Our dealers sell our welding power sources, feeders and torches, then watch somebody else sell the robot. I want our own: a floor-standing six-axis arm for arc welding, 1,200 a year, sold through those same dealers to small fabrication shops. It has to carry 5 kg at the flange, with the torch package's centre of mass 100 mm in front of it and 120 mm to one side, plus a 12 kg wire feeder on the forearm. Reach is 1,411 mm from the waist axis to the wrist centre. The waist should sweep at least 270°. I need at least 140°/s on the three main axes and 300°/s on the three wrist axes, and it must come back to a point within ±0.1 mm.

It bolts to the bed plates we already sell: four M16 on a 262 mm square. Tools fit an ISO 9409-1-40-4-M6 flange. Power comes from a separate cabinet, 400 V three-phase and 4 kW at most. Make it IP54 and good for 55 °C, because these shops are hot and full of dust and spatter. Keep the arm under 150 kg so a dealer's small crane can set it down. People crash torches, so a dealer must be able to change a damaged wrist on site within half a day. They must also be able to change oil and worn cables without taking the arm off its plate.

We're a machining and assembly shop. We can't grind gears, and there is one hoist on the assembly floor, so most of the work has to happen on benches. I'm aiming for a works cost of about €9,000 without the cabinet, and there's no money for big tools that 1,200 a year won't pay back.

---

**What the load asks of each axis**

Reach fixes the links: 180 mm from waist to shoulder, 600 mm to the elbow, then a forearm 620 mm long whose axis lies 120 mm off the elbow. Stretched, that is 180 + 600 + √(620² + 120²) = 1,411 mm.

The worst static case is the arm stretched level. The tool gives 49 N × 1.47 m = 72 N m at the shoulder, and the feeder 120 N × 0.70 m = 84 N m. I estimate the link arm at 19 kg, the forearm with its motors at 22.5 kg and the wrist at 10 kg, which adds about 300 N m. The shoulder must hold about 460 N m, the elbow about 110. In the wrist, the tool's lever is √(215² + 120²) = 246 mm, so A4 and A5 each see 12 N m plus a little for the head. A6 sees 49 N × 0.12 m = 6 N m.

**Where the wrist motors go**

Three 1.8 kg motors could sit near the wrist. Behind the elbow they lie about 0.8 m further back, which saves 5.4 kg × 9.81 × 0.8 = 42 N m at both shoulder and elbow, a quarter of the elbow's rated torque. It also keeps cables out of the wrist. The price is three concentric shafts: tubes of 32 × 26 and 22 × 16 mm, and a 13 mm shaft inside. The outer two are driven by HTD 5M belts, 26 teeth to 30; the inner one directly.

**A one-sided arm without a spring**

A forked link arm would need a second bearing at each joint. The main reducers bring angular-contact bearings that carry the tilting load, so the link arm bolts to one side and can be hung on from outside. A balancing spring would relieve the shoulder, but 460 N m is inside the drive's rated 560, so I leave it out unless heat uses up that margin.

**Drives**

A planetary gearhead with 3 arcmin of backlash moves the wrist centre 1.2 mm at full reach. At A5's 246 mm lever it still gives 0.2 mm. I therefore buy cycloidal reducers for A1 to A3 and strain-wave gears for A4 to A6. That also suits a shop that can't grind gears.

- A1: nothing to lift. I estimate 60 kg m² stretched, so the rated 380 N m reaches 154°/s in about 0.4 s.
- A2: 5.5 N m × 129 × about 0.8 efficiency gives the rated 560 N m, against 460. The 9 N m brake holds 1,160.
- A3: 167 N m rated, against 110.
- A4, A5, A6: 40, 22 and 16 N m rated, against about 14, 14 and 6.

The price aim decides the sharing: A1 and A2 use one reducer size, and all three wrist axes one motor.

The A2 carrier is held by 21 M8 screws of class 12.9. At 25 kN each and a friction of 0.15 they hold 25 × 0.15 × (15 × 55 + 6 × 40) ≈ 4,000 N m, against a peak of 1,400. Under a bare screw head that force would press 360 MPa on cast aluminium, so a 4 mm ring of 450 HB steel spreads it.

**Castings**

The base is ductile iron, since its mass doesn't move. Column, link arm, forearm and wrist body are A356-T6. Their hollows are wider than their openings, so they need sand cores; pressure-die tools would not pay back at 1,200 a year. Most of their walls have at least 1.5° of draft, and their main machined faces about 3 mm of stock. The wrist neck, head, covers and connector box are small enough for gravity dies, with 1 to 1.5 mm of stock on most machined faces.

The link arm's waist is 108 × 119 mm outside, with a hollow of 88 × 85. With the conduit's groove and clamp seats cut into it, its section modulus is about 110 cm³, so the 1,400 N m peak bends it with 13 MPa. Stiffness and castable walls govern here, not strength.

Plain covers, rings and brackets are laser-cut sheet. Pulleys, bearing sleeves and shafts are turned steel. The cable hood, conduit clamps and conduit flange are moulded in glass-filled polyamide, in plain two-plate moulds.

**A wrist that comes off whole**

All three drive shafts end in splines. Eight M6 screws, reached from four pockets in the forearm, release the wrist complete with its gears. On refitting, the splines enter one after another, 20, 15 and 10 mm before the joint seats, so the fitter lines up one at a time.

Inside, mitre gears and two short belts carry A5 and A6 round the corner. Shims under the bearing cartridges set the gear backlash from outside. A roller on an eccentric tensions each belt.

**Cables round a solid waist**

The waist motor stands on the axis, driving its reducer directly. Setting it aside would free a hollow centre for cables but needs another gear stage and a hollow reducer. I keep the direct drive and let the cables roll in a loop round the pedestal, inside a sheet-steel drum.

Six motor cables and six resolver cables enter through a split gland. Four branch off to A1 and A2. Eight climb the link arm in a 40 mm conduit with one free loop for the shoulder and one for the elbow. A board in the connector box reads the resolvers.

**Keeping oil in and dust out**

The main input gears turn at 154 ÷ 6 × 129 = 3,300 rpm, and a 30 mm seal lip then runs at 5 m/s. With 55 °C air outside, the shaft seals are FKM. O-rings close the main reducers' faces and the wrist's cartridges.

**Assembly and service**

The hoist sets the column, with both large reducers fitted, on the base. The waist and shoulder motors follow, then the link arm. Forearm and wrist are built on benches and hung on as units. Cables, connector plate, hood, drum and waist stop come last.

The drum is in two halves with a band round the top, so the loop can be reached without lifting the column. The waist's oil leaves through a drilled way in the base and a spout beside the connector box. Ports over the motor belts give access for checking tension.

**Check against the brief**

- Payload 5 kg and feeder 12 kg: held at rest within the rated torque of every axis, using my estimated link masses. Full acceleration and the tilting load and life of the reducers' bearings are to be worked out, then tested.
- Reach 1,411 mm: met.
- Waist sweep 270°: met, 310°.
- Speed: rated at 154°/s on A1 and A2, 228 on A3, and 343, 384 and 721 in the wrist. To be tested under full load: every motor then turns faster than the speed at which its rated torque makes its rated power, A2's at 3,300 rpm against 2,800. Their torque curves must be checked first.
- Repeatability ±0.1 mm: to be tested. The A6 gear train has an estimated 0.03 mm of lost motion at the load. At full reach 0.1 mm is only 0.24 arcmin at the waist, so I need the main reducers' lost motion from their maker.
- Bed plate and tool flange: met, with holes for M16 on a 262 mm square and four M6 on a 40 mm circle.
- 400 V: met, as all six motors are rated for it. 4 kW: to be tested; the motor ratings add up to 4.65 kW, so the cabinet must limit them together.
- IP54 and 55 °C: to be tested, once the A2 motor's derating at 55 °C has been set against the shoulder's 460 N m. The conduit has no guard against spatter in the model yet, and needs one.
- Under 150 kg: not shown yet. With the base and column, my estimates add up to about 135 kg, so the first arm must be weighed. If it exceeds the rated 127 kg, the castings must lose metal or the rating must rise.
- Wrist change in half a day: to be tested. Oil and cable change on the plate: provided for, to be tried on the first arm.
- €9,000: not costed, nor is the payback of dies and moulds; both need quotes before release. Shared reducers and motors, sand castings and laser-cut sheet serve it.

The weak spots are the cables. The waist loop has an inner radius of only 72 mm, 2.5 times its 29 mm bundle. The conduit bends on an estimated 52 mm at the shoulder and 43 mm at the elbow at its tightest, where 80 is usual. Both are wearing parts in programs that work at the ends of travel. This stays open: the conduit needs longer loops to reach 80 mm, and the waist loop more height under the column unless the cables' maker allows 72. The long wrist shafts should first whirl near 10,000 rpm against 6,000 in service, an estimate still to be tested. A4, A5 and A6 are also coupled through the shafts, which the controller must correct.

design.py (build123d, millimetres) builds the pieces and their assembly, and ends with product, the parts list, where each made piece names the folder of its shop programs. Its other words: bodies: what moves as one, the first standing still; joins: how the copies of a body hold; joints: a tree, each at 0 in the pose drawn; couples: gears, screws, belts and cables; order: each copy with the way it comes from, and how far; show: about six seconds of the product at work; stands: false if it is held, hung or bolted down; mounted: what a wall, door or bench holds; yearly: how many are made in a year; spec: the ratings, loads, sizes and flows of such a product; drives: what moves each axis; tools: tool points with their payload; harnesses: wires and cables with their ends, holds and runs, cut to length. Part 1 of 5:

FILE: design.py
"""Six-axis arc-welding robot: 5 kg payload, 1411 mm reach, 127 kg."""

import math
from bisect import bisect
from dataclasses import dataclass, replace
from functools import cache
from itertools import accumulate

from build123d import *


class Sizes:
    """The named sizes of one feature."""

    grooves = undercuts = ()  # of a turned piece, outside and inside: diameter, from, to
    nose = funnel = 0  # its lead-in chamfers: outside at its first end, inside at its last
    cone = 0  # the length over which its second step rises from the first

    def __init__(self, **sizes):
        self.__dict__.update(sizes)


X, Y, Z, O = Vector(1, 0, 0), Vector(0, 1, 0), Vector(0, 0, 1), Vector(0, 0, 0)
BOTH = (1, -1)

# ---------------------------------------------------------------- axes and pose
SHOULDER = Vector(180, 0, 400)  # A2 in the column's frame
ELBOW = Vector(0, 0, 600)  # A3 in the link arm's frame
WRIST = Vector(620, 0, 120)  # the wrist centre in the forearm's frame
FLANGE_X = 115  # the flange face in the wrist's frame
POSE = Sizes(a1=63, a2=-107, a3=93.5)  # A1 counts from the base's front, A2 from level, A3 from straight
TRAVEL = Sizes(a1=(-155, 155), a2=(-180, 65), a3=(-15, 158), a4=(-350, 350), a5=(-130, 130), a6=(-350, 350))
OVERRUN = 2  # degrees from a software limit to its buffer

FIT = 0.04  # off a spigot that slides into its register
PRESS = 0.04  # on a cup or cap that is pressed into a bore
SEAT, SMALL_SEAT = 0.01, 0.005  # grip of a bearing ring, keyed hub or dowel, over 10 and up to 10 across; the bearings have C3 clearance, and their other ring slides in
FIRM_SEAT = 0.02  # grip of a ground N6 bore on an outer ring that has a shoulder on one side only
SLIP = 0.01  # play of a bearing ring or dowel that slides in, and comes out again by hand
BOND = 0.03  # play of a hub or bearing ring that is locked with retaining compound
LEAD = 0.5  # lead-in chamfer of a seat
EDGE = 0.3  # chamfer on turned edges
STOCK = 3  # machining stock on sand castings
DIE_STOCK = 1.5  # machining stock on die castings
DRAFT = 1.5
DRILL_POINT = 140
PITCH = {3: 0.5, 4: 0.7, 5: 0.8, 6: 1.0, 8: 1.25, 10: 1.5, 16: 2.0}
TAP_DRILL = {3: 2.5, 4: 3.3, 5: 4.2, 6: 5.0, 8: 6.8, 10: 8.5}
CLEARANCE = {3: 3.4, 4: 4.5, 5: 5.5, 6: 6.6, 8: 9.0, 10: 11.0, 16: 18.0}
CAP_HEAD = {3: (5.5, 2.5), 4: (7, 3), 5: (8.5, 4), 6: (10, 5), 8: (13, 6), 10: (16, 8), 16: (24, 14)}  # ISO 4762: across, key
BUTTON_HEAD = {4: (7.6, 2.2, 2.5), 6: (10.5, 3.3, 4)}  # ISO 7380: across, high, key
NUT = {3: (5.5, 2.4), 6: (10, 5.2)}  # ISO 4032
WASHER = {4: (4.3, 9, 0.8), 6: (6.4, 12, 1.6)}  # ISO 7089
WIDE_WASHER = {3: (3.2, 9, 0.8), 4: (4.3, 12, 1)}  # ISO 7093
SEAL_WASHER = {5: (5.2, 9, 1), 6: (6.2, 10, 1)}  # DIN 7603 A
BALL_WASHER = Sizes(bore=5.25, d=10.5, thick=2, r=7.5, seat=118)  # DIN 6319 C, M5; it beds in the cone of a drill's point
LOCK_WASHER = {5: (5.3, 10, 0.6), 8: (8.4, 15, 0.8)}  # DIN 6798 A
BEARING = {"695": (5, 7.6, 13, 4), "626": (6, 10.2, 19, 6), "608": (8, 12.5, 22, 7), "6900": (10, 13.8, 22, 6), "6803": (17, 19.9, 26, 5),  # bore, inner ring, outside, width
           "6003": (17, 22.8, 35, 10), "6704": (20, 22.3, 27, 4), "6804": (20, 23.8, 32, 7), "6806": (30, 33.8, 42, 7), "6807": (35, 38.8, 47, 7)}
KEY = Sizes(width=2, length=6, sunk=0.6, hub=0.5)  # DIN 6885 A; depths in widths
CIRCLIP = Sizes(groove=7.6, width=0.9, thick=0.8, outside=10.6, lug=(5.6, 3), gap=1)  # DIN 471, for an 8 mm shaft
BORE_CLIP = Sizes(groove=20, width=1.1, thick=1, inside=15.6, lug=(8, 2.6), gap=2)  # DIN 472, for a 19 mm bore
SPIRAL_RING = {15: (14.4, 17, 0.45), 17: (16.4, 19.2, 0.45), 20: (19.3, 22.6, 0.65), 26: (22.8, 27, 0.65), 32: (28.8, 33.2, 0.65)}  # for three shafts and two bores: inside, outside, thick
DOWEL = Sizes(d=4, play=0.03, length=12, sunk=8)  # ISO 2338
DRIVE_PIN = Sizes(d=6, length=16, sunk=8)  # ISO 8734, between a reducer and the link that it drives


def spaced(count, start=0.0):
    return tuple(start + 360 * k / count for k in range(count))


def grouped(*offsets):
    return tuple(a + b for a in spaced(3) for b in offsets)


# ---------------------------------------------------------------- drives
# Cycloidal reducers
LARGE = Sizes(flange=190, body=160, carrier=132, front=5, flange_from=14, flange_to=36, rear=64, length=68, room=96, room_to=78, motor=94,
              case_pcd=175, case_screw=8, jacking=(*spaced(2, 22.5), *spaced(2, 67.5)), rings=((110, spaced(16)[1:]), (80, grouped(34, 66))), pin=(110, (0,)), seal=(30, 47, 7), wall=16,
              case_ring=(146, 2.5), carrier_ring=(50, 2.5), pressure_ring=(56, 130, 4))
SMALL = Sizes(flange=145, body=105, carrier=88, front=5, flange_from=16, flange_to=36, rear=56, length=60, room=60, room_to=68, motor=84,
              case_pcd=123, case_screw=6, jacking=(), rings=((62, spaced(12, 15)),), pin=(76, (0,)), seal=(22, 35, 7), wall=12,
              case_ring=(95, 2), carrier_ring=(40, 2), pressure_ring=(42, 79, 4))
CYCLOIDAL = Sizes(case_angles=spaced(16, 11.25), register=3, gap=0.2, screw=8, thread=17, pinion_from=20, squeeze=0.2, seal_shoulder=3, cone=12)
CARRIER_TURN = {"A1": 90, "A2": 30, "A3": 60}  # where each carrier has its pin hole
DRAW_BOLT = {19: (6, 16), 14: (5, 12.5)}  # DIN 332 D, by the motor's shaft: the thread in its end, and how deep
# Servo motors: square, length, register, screw circle, shaft; each socket's distance from the face, side offset and height
A1_MOTOR = Sizes(side=108, length=183, corner=142, flange=12, spigot=95, pcd=115, screw=8, shaft=19, shaft_length=40, key=6, sockets=((95, 0, 96), (160, 0, 82)), plug_way=Y)
A2_MOTOR = Sizes(side=126, length=144, corner=160, flange=12, spigot=110, pcd=130, screw=8, shaft=19, shaft_length=40, key=6, sockets=((82, 14, 84), (126, 14, 84)), plug_way=-Y)
A3_MOTOR = Sizes(side=80, length=183, corner=108, flange=10, spigot=70, pcd=90, screw=6, shaft=14, shaft_length=30, key=5, sockets=((100, 0, 82), (166, 0, 82)), plug_way=-Y)
WRIST_MOTOR = Sizes(side=55, length=165, corner=74, flange=9, spigot=40, pcd=63, screw=4, shaft=9, shaft_length=30, key=3, sockets=((92, 13, 62), (134, -13, 70)), plug_way=Z)
MOTOR = Sizes(spigot_height=3, shoulder=3.5, seams=(0.55, 0.84), socket_d=21, socket_length=18, thread=17, thread_length=8, seam=1.2, lid=(0.6, 2), lid_screws=0.54, lid_head=(5.5, 1.5))
PLUG = Sizes(outside=((22, 14), (19, 4), (21, 20), (17, 8)), inside=((17, 8), (0, 38)))  # M17 round plug
# Strain-wave gear units with their crossed-roller bearings; levels count back from the output's face
A4_UNIT = Sizes(output=((85, 49),), hollow=((31, 6), (38.1, 30), (62.1, 13)), case=((0, 5), (103, 16), (122, 8), (100, 26)), case_bore=((85, 49.2), (38, 5.8)),
                case_pcd=112, case_screw=4, case_angles=spaced(16, 11.25), pcd=76, screw=5, thread=12, angles=[a + b for a in (27, 153, 207, 333) for b in (-10, 10)],
                wave=((0, 6.1), (38, 30), (62, 13), (38, 20.9)), bore=((21, 24), (25, 1), (27 - FIRM_SEAT, 4), (28, 56.9)), spline=22, backlash=0.07)
A6_UNIT = Sizes(output=((45, 16), (51, 14)), hollow=((0, 17), (49.8, 13)), case=((0, 3), (58, 3), (70, 24)), case_bore=((45, 15.8), (51, 14.2)),
                case_pcd=64, case_screw=3, case_angles=spaced(12, 15), pcd=36, screw=4, thread=11, angles=spaced(8, 22.5), pin=(28, (180,)),
                wave=((0, 20), (16, 3), (49.7, 6.5)), bore=8)
# A5 has a strain-wave component set, which is built up in the cheek; levels count from the bottom of its cup
A5_SET = Sizes(y=28, case=(51.06, 70 - FIT, 6), case_from=8, case_pcd=62, case_screw=3, case_angles=spaced(12, 15), jacking=spaced(2, 30), boss=(16, 32, 3), pcd=24, screw=4, angles=spaced(8, 22.5))
A5_CUP = Sizes(outside=((51, 13.2),), inside=((16, 0.8), (49.8, 12.4)))
A5_WAVE = Sizes(outside=((5 + SMALL_SEAT, 4), (7, 4.7), (49.7, 2), (13, 0.8), (10 + SMALL_SEAT, 10), (8 - BOND, 10.2)), inside=(), y=27, rim=(30, 49.7, 5.5), keys=(25.5,),
                grooves=((CIRCLIP.groove, 30.1, 30.1 + CIRCLIP.width),))
# Backlash is what each member's tooth is thinned by. Shims in steps of 0.05 bring each mitre gear on the wrist's centre line to its apex;
# the shim under each cartridge's flange then gives the pair 0.05 in all, and is changed from outside
MITRE = Sizes(module=1.5, teeth=20, face=6, backlash=0.025, back=24, boss=1, shims={8: (8, 12, 1), 15: (15, 21, 1)})  # back: from the cone's apex
SPLINE = Sizes(module=0.5, angle=20, backlash=0.01, lead=1.2, a4=54, a5=34, a6=14)  # teeth of each shaft
BELT = Sizes(pitch=5, width=8, back=1.5, under_pitch=1.14, groove=3.3, depth=2.1, tip=0.48, motor_teeth=26, tube_teeth=30, wrist_teeth=20)  # HTD 5M
BELT_LENGTHS = {"Motor belt": 265, "A5 belt": 370, "A6 belt": 300}
MOTOR_PULLEY_D, TUBE_PULLEY_D, WRIST_PULLEY_D = (round(n * BELT.pitch / math.pi - BELT.under_pitch, 1) for n in (BELT.motor_teeth, BELT.tube_teeth, BELT.wrist_teeth))

# ---------------------------------------------------------------- base
FOOT = Sizes(side=324, corner=28, height=22, bolts=262, bolt=16, seat=19, seat_d=34, pins=(270, 90), pin_holes=(110, -140))
BONDING = Sizes(at=(95, 148), screw=8, length=12, seat=20)  # for the cell's equipotential conductor
WAIST_Z = 193  # the A1 carrier's face
PEDESTAL = Sizes(foot_r=92, top_r=84, hollow_foot_r=79, hollow_top_r=72)
TOWER = Sizes(half=62, rear=198, top=180, inner_r=154, lip_r=160, lip_top=207, window=(80, 70), window_z=72, horn_r=168, horn_top=222)
# A1's oil runs through a rib under the pedestal's roof and a bridge to the tower, and out of a spout beside the connector box
DRAIN = Sizes(z=166, way=10, gallery=16, gallery_from=76, cup=(18, 5, 1), rib=(20, 156), bridge=(30, 150), outlet=(187, 163))
SPOUT = Sizes(flats=14, length=45, bore=6.5)
DRUM = Sizes(r=162, sheet=1.5, bottom=23, top=227, gap=3.5, flange_to=178, notch=48, notch_x=67, screw_y=167, screw_z=(84, 166))
GUIDE = Sizes(r=DRUM.r - DRUM.sheet, sheet=6, height=200, gap=0.5, blend=80, end=60)  # the lining on which the A1 cable loop slides; it covers the seam bar
SEAM = Sizes(width=20, strap=2, bar=6, bottom=4, top=200, bar_z=(26, 226), foot_z=12, screw_z=(36, 166))
BAND = Sizes(r=DRUM.r - 0.15, sheet=0.8, bottom=204, top=228, gap=20, ear_to=172.5, screw_y=168.5)
BOX = Sizes(width=200, height=150, z=100, depth=110, wall=5, floor=8, corner=10, post=8, screws=((52, 45), (52, 150)))
EARTH_BAR = Sizes(length=90, side=10, z=140, screws=76, pitch=6.5, ways=10, hole=4, head=(5.5, 3), slot=1)
LUG = 1  # a ring terminal's thickness
PANEL = Sizes(sheet=4, power_x=-62, data=(-22, 140), board=(42, 100), earth=(-22, 105), spacer=10)
POWER_SOCKET = Sizes(flange=(43, 140, 5), body=(43, 120, 28), opening=(35, 108), screws=(32, 130), behind=12)  # size 24 B heavy-duty bulkhead housing
DATA_SOCKET = Sizes(flange=26, thick=3, barrel=23, length=22, opening=18, screws=19.8, behind=10)  # M23 flange socket
ENTRY = Sizes(side=62, corner=6, thick=8, screws=48, neck=50, length=20, bore=29, tails=32)  # flanged split cable gland
BOARD = Sizes(width=86, height=110, thick=1.6, corner=3, screws=(76, 100), hole=3.2)
LOOP = Sizes(r=130, angle=42, d=29, length=900)  # the A1 cable loop: its radius, and its clips' angle from the rear
# The loop's lower leg lies on a mat and its upper leg on a shelf, and a film covers the pedestal: radii, arc, its middle and thickness
MAT = Sizes(radii=(103, 153), arc=256, middle=-90, sheet=2)
SHELF = Sizes(radii=(97, 150), arc=120, middle=90, sheet=6, z=188, pad=(28, 50), screws=(8, 105))
FILM = Sizes(z=(36, 186), arc=330, sheet=0.5)

# ---------------------------------------------------------------- column
DISC = Sizes(r=160, bottom=229, top=243, edge=4, cove=((128, 244.5), (119, 247), (114, 253), (111, 262)))
SKIRT = Sizes(outline=((161, 250), (158, 266), (146, 281), (118, 293), (60, 304)), plan=((200, 170), (49, 170), (-5, 70)), edge=6,
              hollow=((102, 215), (148, 215), (146, 262), (133, 277), (104, 285)), hollow_angle=124)
NOSE = Sizes(r=203, outline=((200, 246), (193, 260), (176, 269), (150, 274), (100, 276)), plan=((215, 18), (105, 106)), edge=7, blend=10, thread=29)
# The collar flares toward its foot, and runs forward into the shoulder's neck. Rows: z, and its radius at each of the angles from the front
COLLAR_ANGLES = (0, 12, 30, 55, 90, 120, 150, 180)
COLLAR_ROWS = ((226, 144, 141, 125, 116, 116, 117, 117, 113), (280, 142, 138, 120, 111, 112, 115, 115, 110), (300, 142, 137, 116, 107, 108, 111, 111, 107),
               (325, 142, 136, 110, 100, 99, 101, 102, 100), (350, 142, 135, 106, 94, 93, 92, 90, 89), (390, 142, 134, 101, 89, 87, 84, 80, 79),
               (480, 142, 132, 95, 84, 80, 76, 72, 72))
COLLAR = Sizes(inner_r=76, belly=((84, WAIST_Z + LARGE.motor + STOCK), (87, 303), (83, 320), (76, 336)), top=385, slope=27, edge=5, blend=16, port=38, port_z=308, port_angle=-130, earth=(-16, -111, 307))
RELIEF = Sizes(r=83, angle=-70, z=375, facing=-66, lean=11, outline=((-44, -12), (-44, -40), (-2, -32), (3, 3)), corner=7, draft=35, edge=5, rim=6)  # it is cast into the collar's near side
DOME = Sizes(outline=((106, -28), (109, 0), (108, 21), (103, 41), (95, 56), (60, 75), (20, 79)), edge=5, blend=8, bowl_r=85, lip=((87, 55), (94, 55), (120, 90)))  # the shoulder housing: radius, y
DECK = Sizes(rear=-200, half=60, slot=(-134, -1), slot_size=(40, 112), threads=((-108, 104), (14, 144), (-60, -132)), clip=(-48, 143), clip_d=17, trunk_clip=(-110, -78), trunk_turn=215)
REAR_STOP = Sizes(d=20, height=22, draft=24, edge=4, blend=6)
FRONT_STOP = Sizes(y=(-121, -50), root=(80, 273), top=255, edge=9, blend=6)
SIDE_BOSS = Sizes(x=-3, half=14, y=-160, top=266, screw_z=(237, 256))
BLOCK = Sizes(width=50, thick=25, height=45, corner=2, screw=10, screws=26, thread=23, buffer_z=30, seat=34.5, notch=(-21, 9), a1_r=188, a3_r=97, a3_y=-96)
SLEEVE = Sizes(bore=10.5, d=14, length=20, depth=10.5)  # a hardened dowel sleeve round each of a stop block's screws takes the blow
BUFFER = Sizes(d=20, height=15, edge=4, stud=6, stud_length=6)
HOOD = Sizes(rear=-200, front=-116, near=-56, far=60, height=38, wall=3.2, door=-160, screws=((-183, -38), (-183, 42)), well=11, outlet=(-133, 16, 28))
# The outline of the bracket's wing and its clamp count from the bend's end. The wing is bent back, so that the conduit leaves outward and swings round the link arm's hub
BRACKET = Sizes(sheet=4, outline=((-26, 248), (-15, 229), (9, 229), (9, 270), (-8, 290), (-26, 296)), wing=((0, 296), (-4, 312), (-25, 312), (-25, 248), (0, 248)),
                corner=4, bend=60, radius=4, clamp=(-16, 273), rise=-5)
# Zeroing points of A1 to A3: a pin drops into a notch. Each wrist axis has a slot in both its links, which a setting key brings into line
GAUGE = Sizes(a1=(-183, 0), access=18, a2_r=104, a2_angle=209, a2_face=-76, a3_y=(-46, -30), notch=5, spring=(0.4, 4.6, 11))
GAUGE_BODY = Sizes(outside=((10 - BOND, 16), (14, 4), (10, 12)), inside=((3, 12), (5, 20)))
GAUGE_PIN = Sizes(outside=((2.9, 25), (4.8, 3)), inside=())
HOLDER = Sizes(seat_r=79, width=56, thick=16, y=-90, foot=7, nose=9, screws=42, dowels=20, dowel_depth=7)
SLOT = Sizes(width=5, depth=4, a4=47.5, cheek=45.5, head=(44, 55), cap=33, flange=28)  # where each slot starts, from its axis

# ---------------------------------------------------------------- link arm
# Rows along the arm: z, outer face y, inner face y, half width, fullness
LINK_ROWS = ((0, -157, -79, 84, 7), (60, -172, -83, 79, 7), (125, -188, -95, 72, 7), (220, -208, -99, 61, 7), (320, -219, -100, 54, 7),
             (400, -217, -101, 53, 7), (480, -203, -102, 57, 7), (550, -183, -103, 62, 7), (600, -166, -103, 65, 7))
LINK_TIPS = (-139, -143)  # the outer face at the lower and upper tip
LINK_ROOM = ((96, -160, -108, 52, 3), (112, -172, -104, 62, 5), (220, -194, -109, 51, 5), (320, -195, -110, 44, 5), (400, -192, -111, 43, 5),
             (460, -167, -112, 46, 5), (490, -150, -118, 38, 3))
LINK = Sizes(recess_r=70, elbow_recess_r=54, lid_y=-129, pocket=80, hub_r=83, elbow_hub_r=54, windows=(200, 400), window=44, window_y=-102,
             scoop_r=50, scoop_from=(-127, 565), scoop_slope=27, groove_r=25, buffer=(73, -108, 134), buffer_boss=14, pad=58, threads=(38, -217, 312))
CONDUIT = Sizes(d=40, grip=38.5, bore=30, y=-230, clamps=(284, 343))
CLAMP = Sizes(length=76, width=25, height=24, wall=2.5, screws=54, tube=12, draft=3)
LID = Sizes(d=96, sheet=3, pcd=88, angles=spaced(4, 15))

# ---------------------------------------------------------------- forearm
# Rows along the arm: x, half height, half width, fullness
ARM_ROWS = ((-113, 42, 97, 5), (-78, 43, 97, 5), (-45, 46, 86, 3.6), (-10, 49, 66, 2.7), (40, 49, 54, 2.2), (130, 47, 47, 2), (200, 49, 49, 2),
            (280, 57, 57, 2), (345, 64, 64, 2), (364, 64, 64, 2))
ARM_ROOM = ((-58, 28, 66, 3), (-45, 36, 72, 3.2), (-10, 40, 55, 2.6), (40, 41, 45, 2.2), (130, 39, 39, 2), (200, 40, 40, 2), (300, 40, 40, 2), (366, 38, 38, 2))
ARM = Sizes(rear=-110, front=361, bulkhead=-73, passage=35, belt_room=28, register=84, pcd=110, screw_angle=11, pocket=(292, 340), pocket_width=40, pocket_floor=48,
            pads=((-78, 50, 177, (-14, 14)), (67, 28, 183, (0,))), earth=(46, 0, 63))
BELT_PORT = Sizes(x=-93, y=49, z=40, d=25)  # over each motor belt's span, to lead it on and to gauge its tension
# The elbow housing is round at its reducer, and swells upward into the arm. Its widest outline: an angle of the round, and the x and z to which that point swells
HOUSING_SWELL = ((0, 80, 0), (17, 92, 32), (32, 116, 63), (45, 146, 92), (57, 120, 120), (72, 60, 126), (90, 0, 124), (110, -58, 118), (128, -90, 96), (146, -84, 58), (167, -78, 18))
HOUSING_ROWS = ((-120, 74, 0), (-70, 74.5, 0), (-60, 75, 8), (-52, 75.5, 30), (-45, 76, 68), (-34, 75.5, 100), (-24, 71, 80), (-18.5, 62, 44), (-16, 44, 8))  # y, radius, swell in percent
HOUSING = Sizes(r=76, plain=(195, 225, 255, 285, 312, 338), blend=10)
# The outrigger grows out of the housing, and carries the pad for the conduit flange. Rows: x, low and high z, half width, fullness, middle y
OUTRIGGER_ROWS = ((50, 2, 56, 21, 3, -45), (85, 7, 50, 20, 3.4, -47), (110, 12, 42, 19, 3.4, -48), (135, 17, 36, 16, 3, -51), (150, 21, 35, 12, 2.6, -55), (162, 27, 34, 4, 2, -63))
OUTRIGGER = Sizes(y=(-68, -55), width=34, edge=5, blend=10, pad_blend=4)
ELBOW_STOP = Sizes(d=18, roots=((34, 30), (28, 44)), lean=(0, 16), height=22, edge=4, blends=(5, 3))  # a boss under the belt room and one under the outrigger
GAUGE_LUG = Sizes(outline=((-12, -13), (12, -13), (16, 56), (-32, 72)), corner=11, edge=4, blend=6)
GLAND = Sizes(x=139, z=55, width=62, height=66, corner=8, rim=8, wall=3, lip=2, length=22, screws=(46, 50), hole=40)
MOTOR_PLATE = Sizes(width=192, height=81, corner=20, thick=8, pitch=62.5, slack=6, screws=((31, 34.5), (72, 33)), dowel_z=35)
JACK = Sizes(width=12, height=10, thick=4.5, screw=4, thread=12)  # a screw in a lug at each end of the plate draws the outer motor against its belt
TRUNK = Sizes(y=20, z=56, clips=(70, -20), d=22)  # the cables under the forearm

# Turned pieces: (diameter, length) from one end to the other
# As the wrist goes on, the splines of A4, A5 and A6 find their funnels in turn, 20, 15 and 10 before it seats
A4_TUBE = Sizes(outside=((30 - BOND, 11.5), (30 + SEAT, 7), (32, 437)), inside=((26, 455.5),), x=-84.5, keys=(6,), spline=18, undercuts=((28.6, 432.5, 437.5),), funnel=1.5)
A5_TUBE = Sizes(outside=((20 - BOND, 15.5), (20 + SEAT, 7), (22, 433.5)), inside=((16, 456),), x=-108, keys=(9,), spline=14, undercuts=((18.6, 438, 442),), funnel=1.5,
                grooves=((SPIRAL_RING[20][0], 1.8, 2.5),))
TUBE_RETAINER = Sizes(length=80, width=48, corner=12, sheet=3, bore=39, screws=66)  # it clamps the outer ring of the bearing that locates both tubes
A6_SHAFT = Sizes(outside=((14, 32), (13, 405.5)), inside=((9 + BOND, 29), (0, 390.5), (6.1, 18)), x=-114.5, key_slot=27, set_screw=3.5, spline=11,
                 undercuts=((8.6, 423.5, 426.5),), funnel=1.5)
# The motor pulleys pass through the motor plate, and their hubs stop on the motor shafts' shoulders
A4_MOTOR_PULLEY, A5_MOTOR_PULLEY = (Sizes(outside=((MOTOR_PULLEY_D, 11), (20, hub)), inside=((9 + BOND, 11 + hub),), teeth=(0, 11), key=WRIST_MOTOR.key, set_screw=7.5 + hub) for hub in (19.5, 7))
A4_PULLEY = Sizes(outside=((39.8, 1.5), (TUBE_PULLEY_D, 9), (39.8, 1.5), (36, 9), (33, 1)), inside=((32 + BOND, 9.5), (30, 12.5)), teeth=(1.5, 10.5), key=KEY.width, x=-95,
                  set_screw=15.5, undercuts=((SPIRAL_RING[32][1], 1.8, 2.5),))
A5_PULLEY = Sizes(outside=((39.8, 1.5), (TUBE_PULLEY_D, 9), (39.8, 1.5), (23.5, 3.5)), inside=((26, 2.5), (20, 13)), teeth=(1.5, 10.5), key=KEY.width, x=-108)
WRIST_PULLEY = Sizes(outside=((12, 1), (23.8, 1.5), (WRIST_PULLEY_D, 8.6), (23.8, 1.5)), inside=((8, 11.1), (17, 1.5)), teeth=(2.5, 11.1), key=KEY.width, y=46)
GEAR_PULLEY = Sizes(outside=((WRIST_PULLEY_D, 8.6),), inside=((8, 8.6),), teeth=(0, 8.6), key=KEY.width, y=48.5)
TUBE_FLANGE, WRIST_FLANGE = (40, 52, 1), (24, 36, 1)  # pulley flanges: bore, outside, sheet
STAKE = 0.5  # the lip that is rolled over a pulley flange

# ---------------------------------------------------------------- wrist
NECK = Sizes(rear=-259, front=-206, outline=((65, -260.5), (64.5, -240), (62, -204.5)), spigot=4, bore=75, floor=8,
             waist=((66, -250), (62, -243), (61, -204)), rib=24)
WRIST_ROWS = ((-181.5, 56, 56, 2), (-166, 61, 61, 2.1), (-150, 61, 63, 2.6), (-120, 52, 64.5, 3.4), (-85, 45, 64.5, 4), (-50, 45, 64.5, 4), (-18, 49, 64.5, 4.5), (0, 50, 64.5, 4.5))
FORK = Sizes(rear=-180, output=-177, side=44, gap=34.5, throat=-63, tip=58, a5_apex=-131, a6_apex=-95, gear_room=33, room=(-148, -108, 48), wall=-83, front_bearing=-76.5,
             swing=2, pad_x=85, plug=(-153, 57), grip=40, well=11, boss=88, boss_y=29.5)
COVER = Sizes(rear=-168, room_r=21, room_y=59.5, shallow_y=48.5, seat=50, screws=((40, 0), (0, 40), (0, -40), (-95, 33), (-95, -33), (-156, 30), (-156, -30)),
              pad=(-112, 58, 28), ring=(-52, 44, 39, 24), relief=1, idler_room=(41, 58.4), boss=(13, 62), wall=5.5, end_wall=8)
HEAD = Sizes(outline=((34, 0), (36, 30), (37.5, 45), (40, 58), (43.5, 73), (44, 82), (43.5, 95.5)), barrel_r=35, half=33, front=94, flat=112, output_y=26, a6_face=95,
             gear_room=8, bearings=(31, 48), room=50, side_room=(40, 7), moat=(57, 18), gear_seal=(55, 63, 5), pivot_seal=(35, 47, 5), pivot_bearing=-27.5, plug=(16, 0, 33),
             cap_pcd=79, cap_angles=spaced(12, 15))
PAD = Sizes(d=12, height=2, hole=5, stem_length=5)  # push-in rubber bumper
CARTRIDGE = Sizes(outside=((35 - FIT / 2, 20), (53.5, 3.5), (30, 2)), inside=((24, 3.5), (22 + BOND, 7), (18, 6), (15, 1.5), (22 + BOND, 7.5)), y=20.5, pcd=45, angles=spaced(6, 30),
                  grooves=((32.6, 15.5, 17.5),), o_ring=(32, 1.5), bearings=(24, 39), seal=(10, 18, 4), seal_y=33, shim=(35.4, 53, 0.5))
CROSS_SHAFT = Sizes(outside=((8 - BOND, 13), (8 + SMALL_SEAT, 7), (10, 8), (8 + SMALL_SEAT, 7), (8 - BOND, 12.7)), inside=(), y=11, keys=(7, 40.5), grooves=((CIRCLIP.groove, 46.1, 46.1 + CIRCLIP.width),))
# Both input shafts have a spline that is smaller than their seal's land, and a cone between. The A5 shaft runs in a 6003 at its gear and a 6704 near its tail
A5_INPUT = Sizes(outside=((18, 37), (20 - SLIP, 84), (17 + SEAT, 10), (15 + SEAT, 16)), inside=((13, 14), (11, 133)), x=-287, keys=(138,), spline=17,
                 grooves=((15.6, 17, 24), (SPIRAL_RING[15][0], 144.2, 144.7)), nose=SPLINE.lead, cone=4)
A6_INPUT = Sizes(outside=((8, 17), (9, 166), (10, 5), (8 - BOND, 42.5), (6 - SLIP, 5.7)), inside=(), x=-307, keys=(194,), spline=10, grooves=((5.6, 10, 17),),
                 nose=SPLINE.lead, cone=2, seal=(9, 13, 3), shim=(13, 19, 0.5))
END_CAP = Sizes(size=(20, 4, 1), x=-67.5)  # it closes the A6 input bearing's bore in the fork's throat
# The seal ring holds the A5 input shaft's seal, and is faced to suit so that the A4 output holds it against the 6003
SEAL_RING = Sizes(outside=((35 - FIT / 2, 11),), inside=((24, 6.5), (28, 4.5)), grooves=((CARTRIDGE.grooves[0][0], 3, 5),), seal=(20, 28, 4))
HEAD_SHAFT = Sizes(outside=((8 + SEAT, 14), (17 + SEAT, 16), (20, 7), (17 + SEAT, 10), (12, 7.5), (8 - BOND, 11.5)), inside=(), x=11, keys=(7, 59.5),
                   grooves=((CIRCLIP.groove, 64, 64 + CIRCLIP.width),))
RETAINER = Sizes(ring=(30, 54, 2), x=58, pcd=45, angles=spaced(3, 90))
NEEDLE = (9, 13 + PRESS, 10)  # HK0910 drawn cup
A5_SLEEVE = Sizes(outside=((55, 9), (56 - FIT / 2, 6.5), (70 - FIT, 2)), inside=((47 + BOND, 7.5), (43, 1.5), (53, 8.5)), y=18.5, jacking=spaced(4))
A5_HUB = Sizes(outside=((16 - FIT / 2, 3), (38, 2), (16 - FIT / 2, 3)), inside=((0, 3), (11, 1), (13 + SLIP, 4)), y=23)
A5_CAP = Sizes(outside=((28, 3.5), (70 - FIT, 2), (28, 4)), inside=((22 + SLIP, 6), (19, 0.5), (14, 3)), y=38.5, seal=(10, 14, 3))
# A roller on a 6803 runs on the back of each wrist belt; a pin spanner turns its eccentric about the screw at x and z to its setting
IDLER = Sizes(outside=((19.8, 6.3), (17 - SLIP, 7)), inside=(), grooves=((SPIRAL_RING[17][0], 11.3, 11.8),), x=-50, z=10.5, throw=2.5, settings=(19, 29), grip=7, pin=(-5.5, 2, 4))
ROLLER = Sizes(outside=((32, 10),), inside=((24, 2.7), (26 - SEAT, 7.3)), undercuts=((SPIRAL_RING[26][1], 7.7, 8.4),))
CAP = Sizes(outside=((70 - FIT, 1.5), (87, 4), (72, 10)), inside=((58, 8.5), (62, 7)), x=92.5, seal=(50, 62, 7))
# ISO 9409-1-40-4-M6: 50 h8 register, 25 H7 recess, four M6 and a 6 H7 pin hole on a 40 circle
TOOL_FLANGE = Sizes(outside=((50, 15.5), (63, 2.5), (50, 4)), inside=((45, 2), (0, 14), (25, 6)), x=93, pcd=40, heads=(7.6, 4.5))
OIL_PLUG = Sizes(thread=10, length=8, tapped=10.5, head=14, height=3, key=5, seat=20)
OIL = Sizes(a1=(0, 111, 270), a2_drain_r=72, sump=(62.5, 18, 9), a3=(12, -40, -72))  # fillers and drains
RIB = Sizes(rise=0.4, grip=0.45, pitch=2)  # the barbs of blanking plugs and bumpers
CLIP = Sizes(width=15, thick=2, tab=8, rib=2)  # rubber-lined P-clip, DIN 3016
SPACER = Sizes(flats=5.5, stud=4, socket=6)


# ================================================================ features
def seat(at, way, across=None):
    """The plane through a point whose z is the given way."""
    way = Vector(way).normalized()
    return Plane(Vector(at), across or (Z if abs(way.X) > 0.99 else X - way * way.X), way)


def on(at, way, across=None):
    return seat(at, way, across).location


def polar(r, angle):
    return r * math.cos(math.radians(angle)), r * math.sin(math.radians(angle))


def ring(at, way, pcd, angles):
    return [seat(at, way).from_local_coords((*polar(pcd / 2, a), 0)) for a in angles]


def corners(width, height):
    return [(i * width / 2, j * height / 2) for i in BOTH for j in BOTH]


def mirrored(half):
    """The points of one half of a plan, and those of the other."""
    return [*half, *((x, -y) for x, y in half[::-1] if abs(y) > 1e-6)]


def length_of(steps):
    return sum(length for _, length in steps)


def outline(*runs):
    """A face bounded by points in turn; a list of points among them is one smooth curve."""
    runs = [run if isinstance(run, list) else [run] for run in runs]
    with BuildSketch() as sketch:
        with BuildLine():
            for run, following in zip(runs, runs[1:] + runs[:1]):
                if len(run) > 1:
                    Spline(*run)
                if math.dist(run[-1], following[0]) > 1e-6:
                    Line(run[-1], following[0])
        make_face()
    face = sketch.face()
    return face if face.normal_at().Z > 0 else -face


def rounded(face, radius):
    return face.fillet_2d(radius, face.vertices())


def oblong(width, height, radius=0.0, at=(0, 0)):
    with BuildSketch() as sketch:
        with Locations(at):
            if not radius:
                Rectangle(width, height)
            elif 2 * radius < min(width, height):
                RectangleRounded(width, height, radius)
            else:
                SlotOverall(max(width, height), min(width, height), rotation=0 if width > height else 90)
    return sketch.face()


def spun(face, at=O, way=Z):
    """A (radius, level) section turned about an axis."""
    return Solid.revolve(Plane.XZ * face, 360, Axis.Z).moved(on(at, way))


def rod(d, start, end, at=O, way=Z):
    return Solid.make_cylinder(d / 2, end - start, seat(Vector(at) + way * start, way))


def boss(d, start, end, at=O, way=Z, draft=2 * DRAFT):
    """A cast boss, d across at its end and wider toward its start."""
    return Solid.make_cone(d / 2 + (end - start) * math.tan(math.radians(draft)), d / 2, end - start, seat(Vector(at) + way * start, way))


def prism(face, plane, height, draft=0.0):
    with BuildPart() as part:
        extrude(plane * face, height, taper=draft)
    return part.part


def tub(face, plane, height, draft, radius):
    """A drafted block whose far edges are rounded."""
    with BuildPart() as part:
        extrude(plane * face, height, taper=draft)
        fillet(part.edges().group_by(Axis(plane.origin, plane.z_dir))[-1], radius)
    return part.part


def blend(body, radius, mode=Mode.ADD):
    """Joins a body to the part, or cuts it out, and rounds the seam."""
    add(body, mode=mode)
    fillet(edges(Select.NEW), radius)


def roofed(d, start, end, at, way, pull):
    """A boss that lies in the parting: its end rises to a ridge there, for draft."""
    r = d / 2 + 1
    gable = outline((-r, start - 1), (r, start - 1), (r, end), (0, end + r * math.tan(math.radians(DRAFT))), (-r, end))
    return rod(d, start, end + r, at, way) & prism(gable, Plane(Vector(at), pull, pull.cross(way)).offset(-r), 2 * r)


def stepped(steps, side, edge, ends=(0, 0), cone=0):
    """The (radius, level) line along turned steps, its outer corners chamfered, more so at the ends that lead in; side is 1 outside and -1 inside."""
    points, level = [], 0
    for k, (d, length) in enumerate(steps):
        for j, z, way in ((k - 1, level, 1), (k + 1, level + length, -1)):
            at_end = not 0 <= j < len(steps)
            size = at_end and ends[j > 0] or edge
            proud = d and edge and (at_end or side * (d - steps[j][0]) > 4 * edge)
            if cone and (k, j) == (1, 0):
                points.append((d / 2, z + cone))
            else:
                points += [(d / 2 - side * size, z), (d / 2, z + way * size)][::way] if proud else [(d / 2, z)]
        level += length
    return points


def turned(sizes, edge=EDGE):
    """Turns the outside, bores the inside, and cuts the grooves in both."""
    for steps, side, ends, cone, mode in ((sizes.outside, 1, (sizes.nose, 0), sizes.cone, Mode.ADD), (sizes.inside, -1, (0, sizes.funnel), 0, Mode.SUBTRACT)):
        run = []
        for point in [*stepped(steps, side, edge, ends, cone), (0, 0)]:
            if point[0]:
                run.append(point)
            elif run:
                revolve(Plane.XZ * outline((0, run[0][1]), *run, (0, run[-1][1])), Axis.Z, mode=mode)
                run = []
    for d, start, end in sizes.grooves:
        add(rod(2 * d, start, end) - rod(d, start, end), mode=Mode.SUBTRACT)
    for undercut in sizes.undercuts:
        add(rod(*undercut), mode=Mode.SUBTRACT)


def staked_lip(r, side, at, inward):
    """Rolls the edge of a seat over what it holds; side is 1 on a shaft and -1 in a bore."""
    add(spun(outline((r - side, 0), (r + side * STAKE, 0), (r + side * STAKE, STAKE), (r - side, STAKE)), at, inward))
    add(spun(outline((r - 2 * side, 0), (r - side * STAKE, 0), (r - side, STAKE)), at, inward), mode=Mode.SUBTRACT)


def stack(steps, grown=0.0):
    """Round steps, one behind the other from z = 0 down."""
    levels = [0, *accumulate(length for _, length in steps)]
    return [rod(d + grown, -end, -start) for (d, _), start, end in zip(steps, levels, levels[1:]) if d]


@dataclass
class Cut:
    """A machined feature. Its spots lie on the finished face, which looks along way; over is the stock above that face."""

    kind: str  # face, pocket, seat (a bore that fits), groove (in a bore), spigot, flat, slot, drill, counterbore, ream, tap, notch
    name: str
    way: Vector
    spots: list
    d: float  # of a flat: twice its corner radius
    depth: float = 0
    over: float = 0
    inner: float = 0  # the diameter that is open already, or that a spigot keeps
    size: tuple = ()  # of a flat; of a slot, its length and angle
    through: bool = False
    lead: float = LEAD  # of a seat or spigot
    point: float = DRILL_POINT

    @property
    def drilled(self):
        """How deep the full diameter of a tap's drill goes."""
        return self.depth + (1 if self.through else 3 * PITCH[self.d])

    def cutter(self):
        r, top, floor = self.d / 2, self.over, -self.depth
        point = lambda radius: radius / math.tan(math.radians(self.point / 2))
        if self.kind == "flat":
            return prism(oblong(*self.size, r), Plane.XY.offset(floor), top - floor)
        if self.kind == "slot":
            return prism(Rot(0, 0, self.size[1]) * oblong(self.size[0], self.d, r), Plane.XY.offset(floor), top - floor)
        if self.kind == "spigot":
            kept, lead = self.inner / 2, self.lead
            return spun(outline((kept - lead, top), (kept, top - lead), (kept, floor), (r, floor), (r, top - lead), (r + lead, top)))
        if self.kind == "seat" and self.lead:
            line = [(r + self.lead + top, top), (r, -self.lead), (r, floor), (0, floor)]
        elif self.kind == "notch":
            line = [(r, 0), (0, -r)]
        elif self.kind == "tap" and not self.through:
            core = TAP_DRILL[self.d] / 2
            line = [(r, top), (r, floor), (core, floor), (core, -self.drilled), (0, -self.drilled - point(core))]
        else:
            line = [(r, top), (r, floor), (0, floor - (point(r) if self.kind in ("drill", "ream") and not self.through else 0))]
        return spun(outline((0, top), *line))


def machine(cuts):
    for cut in cuts:
        cutter = cut.cutter()
        add([cutter.moved(on(spot, cut.way)) for spot in cut.spots], mode=Mode.SUBTRACT, clean=False)


def spots(cuts, name, lift=0.0):
    """The places of what goes into the feature of that name, lifted off its face."""
    return [on(Vector(spot) + cut.way * lift, cut.way) for cut in cuts if cut.name == name for spot in cut.spots]


def section(x, low, high, half, n, slope):
    """The outline across X: from low to high in the parting plane, half thick to each side of it. n: 2 is an ellipse, 7 nearly square."""
    middle, reach, edges, count = (low + high) / 2, (high - low) / 2, [], 18
    lean = min(slope * half * min(n - 2, 1), 0.6 * reach)
    for side in BOTH:
        turns = [k * math.pi / 400 for k in range(401)]
        rise = [math.sin(t) ** (2 / n) if 0 < k < 400 else 0 for k, t in enumerate(turns)]
        fine = [(middle + (reach - lean * r) * math.copysign(abs(math.cos(t)) ** (2 / n), math.cos(t)), side * half * r) for t, r in zip(turns, rise)]
        run = [0, *accumulate(map(math.dist, fine, fine[1:]))]
        points = [Vector(x, *fine[0])]
        for s in (run[-1] * k / count for k in range(1, count)):
            i = bisect(run, s) - 1
            points.append(Vector(x, *(a + (b - a) * (s - run[i]) / (run[i + 1] - run[i]) for a, b in zip(fine[i], fine[i + 1]))))
        ways = [Vector(0, -lean, way * side * half).normalized() * (run[-1] / count) for way in BOTH]
        edges.append(Edge.make_spline([*points, Vector(x, *fine[-1])], ways, parameters=list(range(count + 1)), scale=False))
    return Wire(edges)


def even(rows, count):
    """Rows at even steps, on curves that pass through the given ones and never overshoot them."""
    steps = [math.hypot(b[0] - a[0], max(abs(v - u) for u, v in zip(a[1:4], b[1:4]))) for a, b in zip(rows, rows[1:])]
    rates = [[(v - u) / h for u, v in zip(a, b)] for a, b, h in zip(rows, rows[1:], steps)]
    slopes = [rates[0], *([2 * p * q / (p + q) if p * q > 0 else 0 for p, q in zip(a, b)] for a, b in zip(rates, rates[1:])), rates[-1]]
    for i in range(count):
        s, k = i * sum(steps) / (count - 1), 0
        while k < len(steps) - 1 and s > steps[k]:
            s, k = s - steps[k], k + 1
        t, h = s / steps[k], steps[k]
        yield [(1 + 2 * t) * (1 - t) ** 2 * a + t * (1 - t) ** 2 * h * p + t * t * (3 - 2 * t) * b + t * t * (t - 1) * h * q
               for a, b, p, q in zip(rows[k], rows[k + 1], slopes[k], slopes[k + 1])]


def sculpt(rows, plane, count=24):
    """A smooth drafted body along the plane's x through rows (x, low, high, half, n); the plane is its parting."""
    return Solid.make_loft([plane * section(*row, math.tan(math.radians(DRAFT))) for row in even(rows, count)])


def skinned(loops):
    """A smooth body through closed loops of points; its seam runs through their first points."""
    steps = [0, *accumulate(map(math.dist, loops[0], loops[0][1:] + loops[0][:1]))]
    return Solid.make_loft([Wire([Edge.make_spline(loop, periodic=True, parameters=steps)]) for loop in loops])


def centred(rows):
    return [(x, -reach, reach, half, n) for x, reach, half, n in rows]


def round_end(row, way, low, high):
    """Rows that close a body in a half circle beyond row, its sides running to low and high."""
    x, row_low, row_high, radius, n = row
    along = [polar(1, angle) for angle in (75, 60, 45, 32, 20, 12, 6)]
    return [(x + way * radius * c, row_low + (low - row_low) * c ** 1.5, row_high + (high - row_high) * c ** 1.5, radius * s, n) for c, s in along][::way]


def flank(module, teeth, angle, backlash, radii):
    """Half the angle that an involute tooth covers at each radius."""
    involute = lambda a: math.tan(a) - a
    pitch_r, pressure = module * teeth / 2, math.radians(angle)
    half = (math.pi * module / 2 - backlash) / 2 / pitch_r + involute(pressure)
    return [(r, math.degrees(half - involute(math.acos(min(pitch_r * math.cos(pressure) / r, 1))))) for r in radii]


def spline_flank(teeth, backlash):
    modules = (-1.25, 1.2) if teeth > 40 else (-1.25, -0.4, 0.4, 1.2)
    return flank(SPLINE.module, teeth, SPLINE.angle, backlash, [SPLINE.module * (teeth / 2 + k) for k in modules])


def splined(teeth, length, backlash=SPLINE.backlash):
    """Cuts the gaps of a spline from z = 0; a tooth is centred on x."""
    side = spline_flank(teeth, backlash)
    gap = outline(*(polar(r, a) for r, a in side), *(polar(r, 360 / teeth - a) for r, a in side[::-1]))
    extrude([Rot(0, 0, a) * gap for a in spaced(teeth)], length, mode=Mode.SUBTRACT)


def spline_socket(teeth):
    """The corners of the broached hole that a spline slides into."""
    side = spline_flank(teeth, -SPLINE.backlash)
    return [polar(r, turn + way * a) for turn in spaced(teeth) for way in (-1, 1) for r, a in side[::-way]]


def keyway(bore, start, end, width=KEY.width):
    """The slot for a key in a hub, toward x."""
    reach = bore / 2 + width * KEY.hub
    extrude(Pos(reach / 2, 0, start) * oblong(reach, width), end - start, mode=Mode.SUBTRACT)


def fitted_key(shaft, start, end, width):
    """The key that a bought unit's shaft comes with."""
    extrude(seat((0, 0, (start + end) / 2), X) * oblong(end - start, width, width / 2), shaft / 2 + width * (1 - KEY.sunk))


def radius_at(steps, z):
    return round(steps[bisect(list(accumulate(length for _, length in steps)), z)][0]) / 2


def key_seats(shaft):
    return [Cut("flat", "key seat", X, [(radius_at(shaft.outside, z), 0, z)], KEY.width, KEY.sunk * KEY.width, 0.1, size=(KEY.length, KEY.width)) for z in shaft.keys]


def set_screw_cuts(hub):
    """The thread opposite a hub's key."""
    r, bore = (radius_at(steps, hub.set_screw) for steps in (hub.outside, hub.inside))
    return [Cut("tap", "set screw", -X, [(-r, 0, hub.set_screw)], 3, r - bore + 0.5, 0.5, through=True)]


def zero_slot(at, way, r):
    """A setting key's slot in the rim of a face, from the radius r outward along the face's own x."""
    length = 3 * SLOT.width
    return Cut("flat", "zeroing slot", way, ring(at, way, 2 * r + length, (0,)), SLOT.width, SLOT.depth, size=(length, SLOT.width))


def dowel_seat(name, at, way, pcd):
    """The hole into which a clocking dowel is pressed, on the face's own x."""
    return Cut("ream", name, way, ring(at, way, pcd, (0,)), DOWEL.d, DOWEL.sunk + 1)


def pin_slot(name, at, way, pcd, angle, pin):
    """Takes the pin that stands out of a reducer. It is long toward the axis, so that the pin clocks the piece and the register alone centres it."""
    return Cut("slot", name, way, ring(at, way, pcd, (angle,)), pin.d + DOWEL.play, pin.length - pin.sunk + 0.5, size=(pin.d + 0.6, angle))


def stop_block_seat(at, way, along, through=0):
    """The threads and sleeve seats that hold a stop block. through: the length of threads that run out on the far side."""
    screws = [Vector(at) + along * (side * BLOCK.screws / 2) for side in BOTH]
    return [Cut("seat", "stop block sleeves", way, screws, SLEEVE.d, SLEEVE.length / 2),
            Cut("tap", "stop block screws", way, [p - way * (SLEEVE.length / 2) for p in screws], BLOCK.screw, through or BLOCK.thread, through=bool(through))]


def earth_point(at, way, over):
    """A bare face and a thread for a ring terminal."""
    return [Cut("face", "earth seat", way, [at], 18, over=over), Cut("tap", "earth screw", way, [at], 5, 11)]


def carrier_ring(rings, at=O, way=Z, turn=0):
    return [p for pcd, angles in rings for p in ring(at, way, pcd, [turn + a for a in angles])]


def gear_room(gear, at, way):
    """The hollow that is cast for a cycloidal reducer."""
    r, floor = gear.body / 2 - STOCK, gear.rear - STOCK
    return spun(outline((0, gear.flange_to - 12), (r, gear.flange_to - 12), (r - 2, floor), (gear.room / 2 - STOCK, floor),
                        (gear.room / 2 - STOCK - 1, gear.room_to - STOCK), (0, gear.room_to - STOCK)), at, way)

def drive_cuts(axis, gear, motor, at, way, clear=0, motor_clear=5, face_d=0):
    """The seats of a reducer and its motor on the two sides of one wall; at is the carrier's face, and way leads to the motor."""
    level = lambda s: [at + way * s]
    floor, seal_from, register = gear.rear + CYCLOIDAL.gap, gear.room_to + CYCLOIDAL.seal_shoulder, gear.motor - MOTOR.spigot_height - 1
    return [*([Cut("face", f"{axis} case face", -way, level(gear.flange_to), gear.flange + 10, over=clear, inner=gear.body - 12)] if clear else []),
            Cut("seat", f"{axis} case register", -way, level(gear.flange_to), gear.body, floor - gear.flange_to, inner=gear.room - 10),
            Cut("pocket", f"{axis} carrier room", -way, level(floor), gear.carrier + 4, gear.length + 2 - floor, inner=gear.room - 10),
            Cut("pocket", f"{axis} oil room", -way, level(gear.length + 2), gear.room, gear.room_to - gear.length - 2),
            Cut("pocket", f"{axis} shaft hole", -way, level(gear.room_to), gear.seal[1] - 7, gear.motor - gear.room_to),
            Cut("tap", f"{axis} case screws", -way, ring(at + way * gear.flange_to, way, gear.case_pcd, CYCLOIDAL.case_angles), gear.case_screw, 2 * gear.case_screw + 5),
            Cut("face", f"{axis} motor face", way, level(gear.motor), face_d or motor.corner + 6, over=motor_clear),
            Cut("seat", f"{axis} motor register", way, level(gear.motor), motor.spigot, MOTOR.spigot_height + 1),
            Cut("seat", f"{axis} seal seat", way, level(register), gear.seal[1], register - seal_from, inner=gear.seal[1] - 7),
            Cut("tap", f"{axis} motor screws", way, ring(at + way * gear.motor, way, motor.pcd, spaced(4, 45)), motor.screw, 2 * motor.screw)]


def carrier_cuts(axis, gear, at, way, hub):
    """The register and the screw ring of the link that a reducer's carrier drives."""
    rim = at + way * CYCLOIDAL.register
    return [Cut("face", f"{axis} hub face", way, [rim], hub, over=6),
            Cut("seat", f"{axis} carrier register", way, [rim], gear.carrier, CYCLOIDAL.register),
            Cut("drill", f"{axis} carrier screws", way, carrier_ring(gear.rings, at, way, CARRIER_TURN[axis]), CLEARANCE[CYCLOIDAL.screw], gear.wall + STOCK, through=True)]


def hub_cuts(axis, gear, at, hub):
    """A hub of the link arm: the carrier's seat, an oil plug, and the slot for the carrier's pin."""
    return [*carrier_cuts(axis, gear, at, Y, hub), Cut("tap", f"{axis} hub plug", Y, [at], OIL_PLUG.thread, gear.wall + STOCK, through=True),
            pin_slot(f"{axis} drive pin", at, Y, gear.pin[0], CARRIER_TURN[axis], DRIVE_PIN)]


def oil_way(name, at, way, depth, over=0):
    """A plugged hole into a reducer's oil room."""
    return [*([Cut("face", f"{name} seat", way, [at], OIL_PLUG.seat, over=over)] if over else []),
            Cut("drill", f"{name} way", way, [at], TAP_DRILL[OIL_PLUG.thread], depth), Cut("tap", name, way, [at], OIL_PLUG.thread, OIL_PLUG.tapped)]


# ================================================================ base
A1_FACE, A2_FACE, A3_FACE = Z * WAIST_Z, Y * -80, Y * -104  # the carriers' faces, each from its axis' origin
BUFFER_TIP = BLOCK.width / 2 + BUFFER.height
BOX_SCREWS = [(side * x, z) for x, z in BOX.screws for side in BOTH]
PANEL_SCREWS = corners(BOX.width - 2 * BOX.post, BOX.height - 2 * BOX.post)
EARTH_SCREWS = [(side * EARTH_BAR.screws / 2, EARTH_BAR.z) for side in BOTH]
SEAM_BAR_R = math.sqrt(GUIDE.r ** 2 - SEAM.width ** 2 / 4) - SEAM.bar  # its inner face
GUIDE_TURN = math.degrees(math.acos((SEAM_BAR_R - GUIDE.blend) / (GUIDE.r - GUIDE.blend)))  # from the lining's flat on that face into its round
PEDESTAL_SIDE = (PEDESTAL.foot_r, FOOT.height + 12), (PEDESTAL.top_r, WAIST_Z + CYCLOIDAL.register + STOCK)
SHELF_SCREWS = [(side * SHELF.screws[0], SHELF.screws[1]) for side in BOTH]
clip_reach = lambda d: d / 2 + 9  # from a P-clip's screw to its middle


@cache
def base_form():
    """The base as cast, without its cores: foot, pedestal, and the tower with the stop horn at the rear; a bridge joins the two."""
    width, underside = DRAIN.bridge
    spread = (TOWER.top + STOCK) * math.tan(math.radians(1.1))
    stop = Rot(0, 0, TRAVEL.a1[1] + OVERRUN - 90)
    horn = [(stop * Pos(r, BUFFER_TIP)).position for r in (TOWER.horn_r - 2, TOWER.rear)]
    with BuildPart() as tower:
        front, rear = TOWER.inner_r - 20, TOWER.rear + 2 + spread
        extrude(Pos(0, (front + rear) / 2, -STOCK) * oblong(2 * (TOWER.half + 1.5 + spread), rear - front, 8), TOWER.top + STOCK, taper=1.1)
        add(boss(2 * TOWER.lip_r, TOWER.top - 1, TOWER.lip_top) & prism(oblong(2 * TOWER.half - 6, 60, at=(0, TOWER.lip_r)), Plane.XY.offset(TOWER.top - 1), 20, DRAFT))
        add(boss(2 * TOWER.inner_r - 9, 0, TOWER.lip_top + STOCK, Z * TOWER.lip_top, -Z, 1.1), mode=Mode.SUBTRACT)
        extrude(Pos(0, 0, TOWER.top - 1) * outline(*((side * p.X, p.Y) for side in BOTH for p in horn[::side])), TOWER.horn_top + STOCK - TOWER.top, taper=DRAFT)
    with BuildPart() as form:
        extrude(Pos(0, 0, -STOCK) * oblong(FOOT.side + 1.5, FOOT.side + 1.5, FOOT.corner), FOOT.height + STOCK, taper=DRAFT)
        fillet(form.edges().group_by(Axis.Z)[-1], 3)
        add(spun(outline((0, 0), [(PEDESTAL.foot_r + 10, FOOT.height - 1), (PEDESTAL.foot_r + 3, FOOT.height + 3), PEDESTAL_SIDE[0]], PEDESTAL_SIDE[1], (0, PEDESTAL_SIDE[1][1]))))
        add(tower.part)
        extrude(Pos(0, (PEDESTAL.hollow_foot_r + TOWER.lip_r) / 2, underside) * oblong(width, TOWER.lip_r - PEDESTAL.hollow_foot_r), TOWER.top - 2 - underside, taper=DRAFT)
        extrude(Pos(0, sum(SHELF.radii) / 2, TOWER.top - 3) * oblong(*SHELF.pad, 4), SHELF.z + STOCK + 3 - TOWER.top, taper=DRAFT)
    return form.part


def base_cores():
    """The pedestal's hollow with the drain's rib in its roof, and the cable window through the tower."""
    r, roof, (width, underside) = PEDESTAL.hollow_top_r, WAIST_Z - LARGE.wall - STOCK, DRAIN.rib
    rib = prism(oblong(width, r + 2 * width, width / 2, (0, (r + width) / 2)), Plane.XY.offset(underside), roof + 1 - underside, -DRAFT)
    return [spun(outline((0, -40), (PEDESTAL.hollow_foot_r - 3, -40), (PEDESTAL.hollow_foot_r, -STOCK), [(r, roof - 5), (r - 1.5, roof - 1.5), (r - 5, roof)], (0, roof))) - rib,
            prism(oblong(*TOWER.window, 14), seat((0, TOWER.inner_r - 30, TOWER.window_z), Y), TOWER.rear - TOWER.inner_r + 60)]


@cache
def base_cuts():
    bolts, under = [(x, y, FOOT.seat) for x, y in corners(FOOT.bolts, FOOT.bolts)], A1_FACE - Z * LARGE.wall
    return [Cut("flat", "sole", -Z, [(0, 20, 0)], 50, over=STOCK, size=(FOOT.side + 20, FOOT.side + 60)),
            Cut("drill", "floor bolts", -Z, [(x, y, 0) for x, y, _ in bolts], CLEARANCE[FOOT.bolt], FOOT.height, through=True),
            Cut("drill", "locating pins", -Z, corners(*FOOT.pins), 8, FOOT.height, through=True),
            Cut("drill", "pin holes", -Z, [(side * FOOT.pin_holes[0], FOOT.pin_holes[1], 0) for side in BOTH], 8, FOOT.height, through=True),
            Cut("counterbore", "screw seats", -Z, carrier_ring(LARGE.rings, under, Z, CARRIER_TURN["A1"]), 19, over=STOCK + 1),
            *carrier_cuts("A1", LARGE, A1_FACE, Z, 2 * PEDESTAL.top_r + 6),
            Cut("drill", "sump", Z, [A1_FACE], DRAIN.way, WAIST_Z - DRAIN.z + 2),
            Cut("drill", "drain gallery", Y, [(0, TOWER.rear, DRAIN.z)], DRAIN.gallery, TOWER.rear - DRAIN.gallery_from),
            Cut("drill", "drain way", Y, [(0, DRAIN.gallery_from, DRAIN.z)], DRAIN.way - 0.5, DRAIN.gallery_from),
            Cut("seat", "cup plug", Y, [(0, TOWER.rear, DRAIN.z)], DRAIN.cup[0], DRAIN.cup[1] + 0.5),
            *oil_way("A1 drain", (-TOWER.half, *DRAIN.outlet), -X, TOWER.half - 2, 6),
            Cut("flat", "shelf seat", Z, [(0, sum(SHELF.radii) / 2, SHELF.z)], 20, over=STOCK, size=(SHELF.pad[0] + 24, SHELF.pad[1] + 2)),
            Cut("tap", "shelf screws", Z, [(*at, SHELF.z) for at in SHELF_SCREWS], 4, 8),
            Cut("face", "bolt seats", Z, bolts, FOOT.seat_d, over=4),
            Cut("face", "bonding seat", Z, [(*BONDING.at, FOOT.seat)], BONDING.seat, over=4),
            Cut("tap", "bonding screw", -Z, [(*BONDING.at, 0)], BONDING.screw, FOOT.height, through=True),
            Cut("flat", "horn top", Z, [(0, (TOWER.horn_r + TOWER.rear) / 2, TOWER.horn_top)], 20, over=STOCK, size=(110, 50)),
            Cut("notch", "A1 zero notch", Z, [(GAUGE.a1[1], -GAUGE.a1[0], TOWER.horn_top)], GAUGE.notch),
            Cut("tap", "loop clip screw", -Z, [(*polar(LOOP.r - clip_reach(LOOP.d), 90 - LOOP.angle), 0)], 6, FOOT.height, through=True),
            Cut("flat", "box face", Y, [(0, TOWER.rear, TOWER.horn_top / 2)], 50, over=7, size=(2 * TOWER.half + 50, TOWER.horn_top + 50)),
            Cut("tap", "box screws", Y, [(x, TOWER.rear, z) for x, z in BOX_SCREWS], 6, 14),
            Cut("tap", "earth bar screws", Y, [(x, TOWER.rear, z) for x, z in EARTH_SCREWS], 5, 14),
            Cut("flat", "strap seat", -Y, [(0, -DRUM.r, SEAM.foot_z)], 20, over=2, size=(SEAM.width + 10, 50)),
            Cut("tap", "strap screw", -Y, [(0, -DRUM.r, SEAM.foot_z)], 6, 11),
            *(cut for side in BOTH for cut in (
                Cut("flat", "drum seat", X * side, [(side * TOWER.half, DRUM.screw_y - 5, 130)], 20, over=6, size=(156, 56)),
                Cut("tap", "drum screws", X * side, [(side * TOWER.half, DRUM.screw_y, z) for z in DRUM.screw_z], 6, 11)))]


def make_base():
    with BuildPart() as base:
        add(base_form())
        add(base_cores(), mode=Mode.SUBTRACT)
        machine(base_cuts())
    return base.part


def rolled_strip(r, sheet, start, ear_x, ear_to):
    """The edge of a sheet that is rolled to the outer radius r from the angle start, and ends in an ear along y whose inner face is at ear_x."""
    bend = math.degrees(math.acos((ear_x + 2 * sheet) / (r + sheet)))
    centre = polar(r + sheet, bend)
    with BuildSketch() as strip:
        with BuildLine():
            arcs = [CenterArc((0, 0), radius, start, bend - start) for radius in (r, r - sheet)]
            knees = [CenterArc(centre, radius, bend + 180, -bend) for radius in (sheet, 2 * sheet)]
            Line(arcs[0] @ 0, arcs[1] @ 0)
            Polyline(knees[0] @ 1, (ear_x + sheet, ear_to), (ear_x, ear_to), knees[1] @ 1)
        make_face()
    return strip.face()
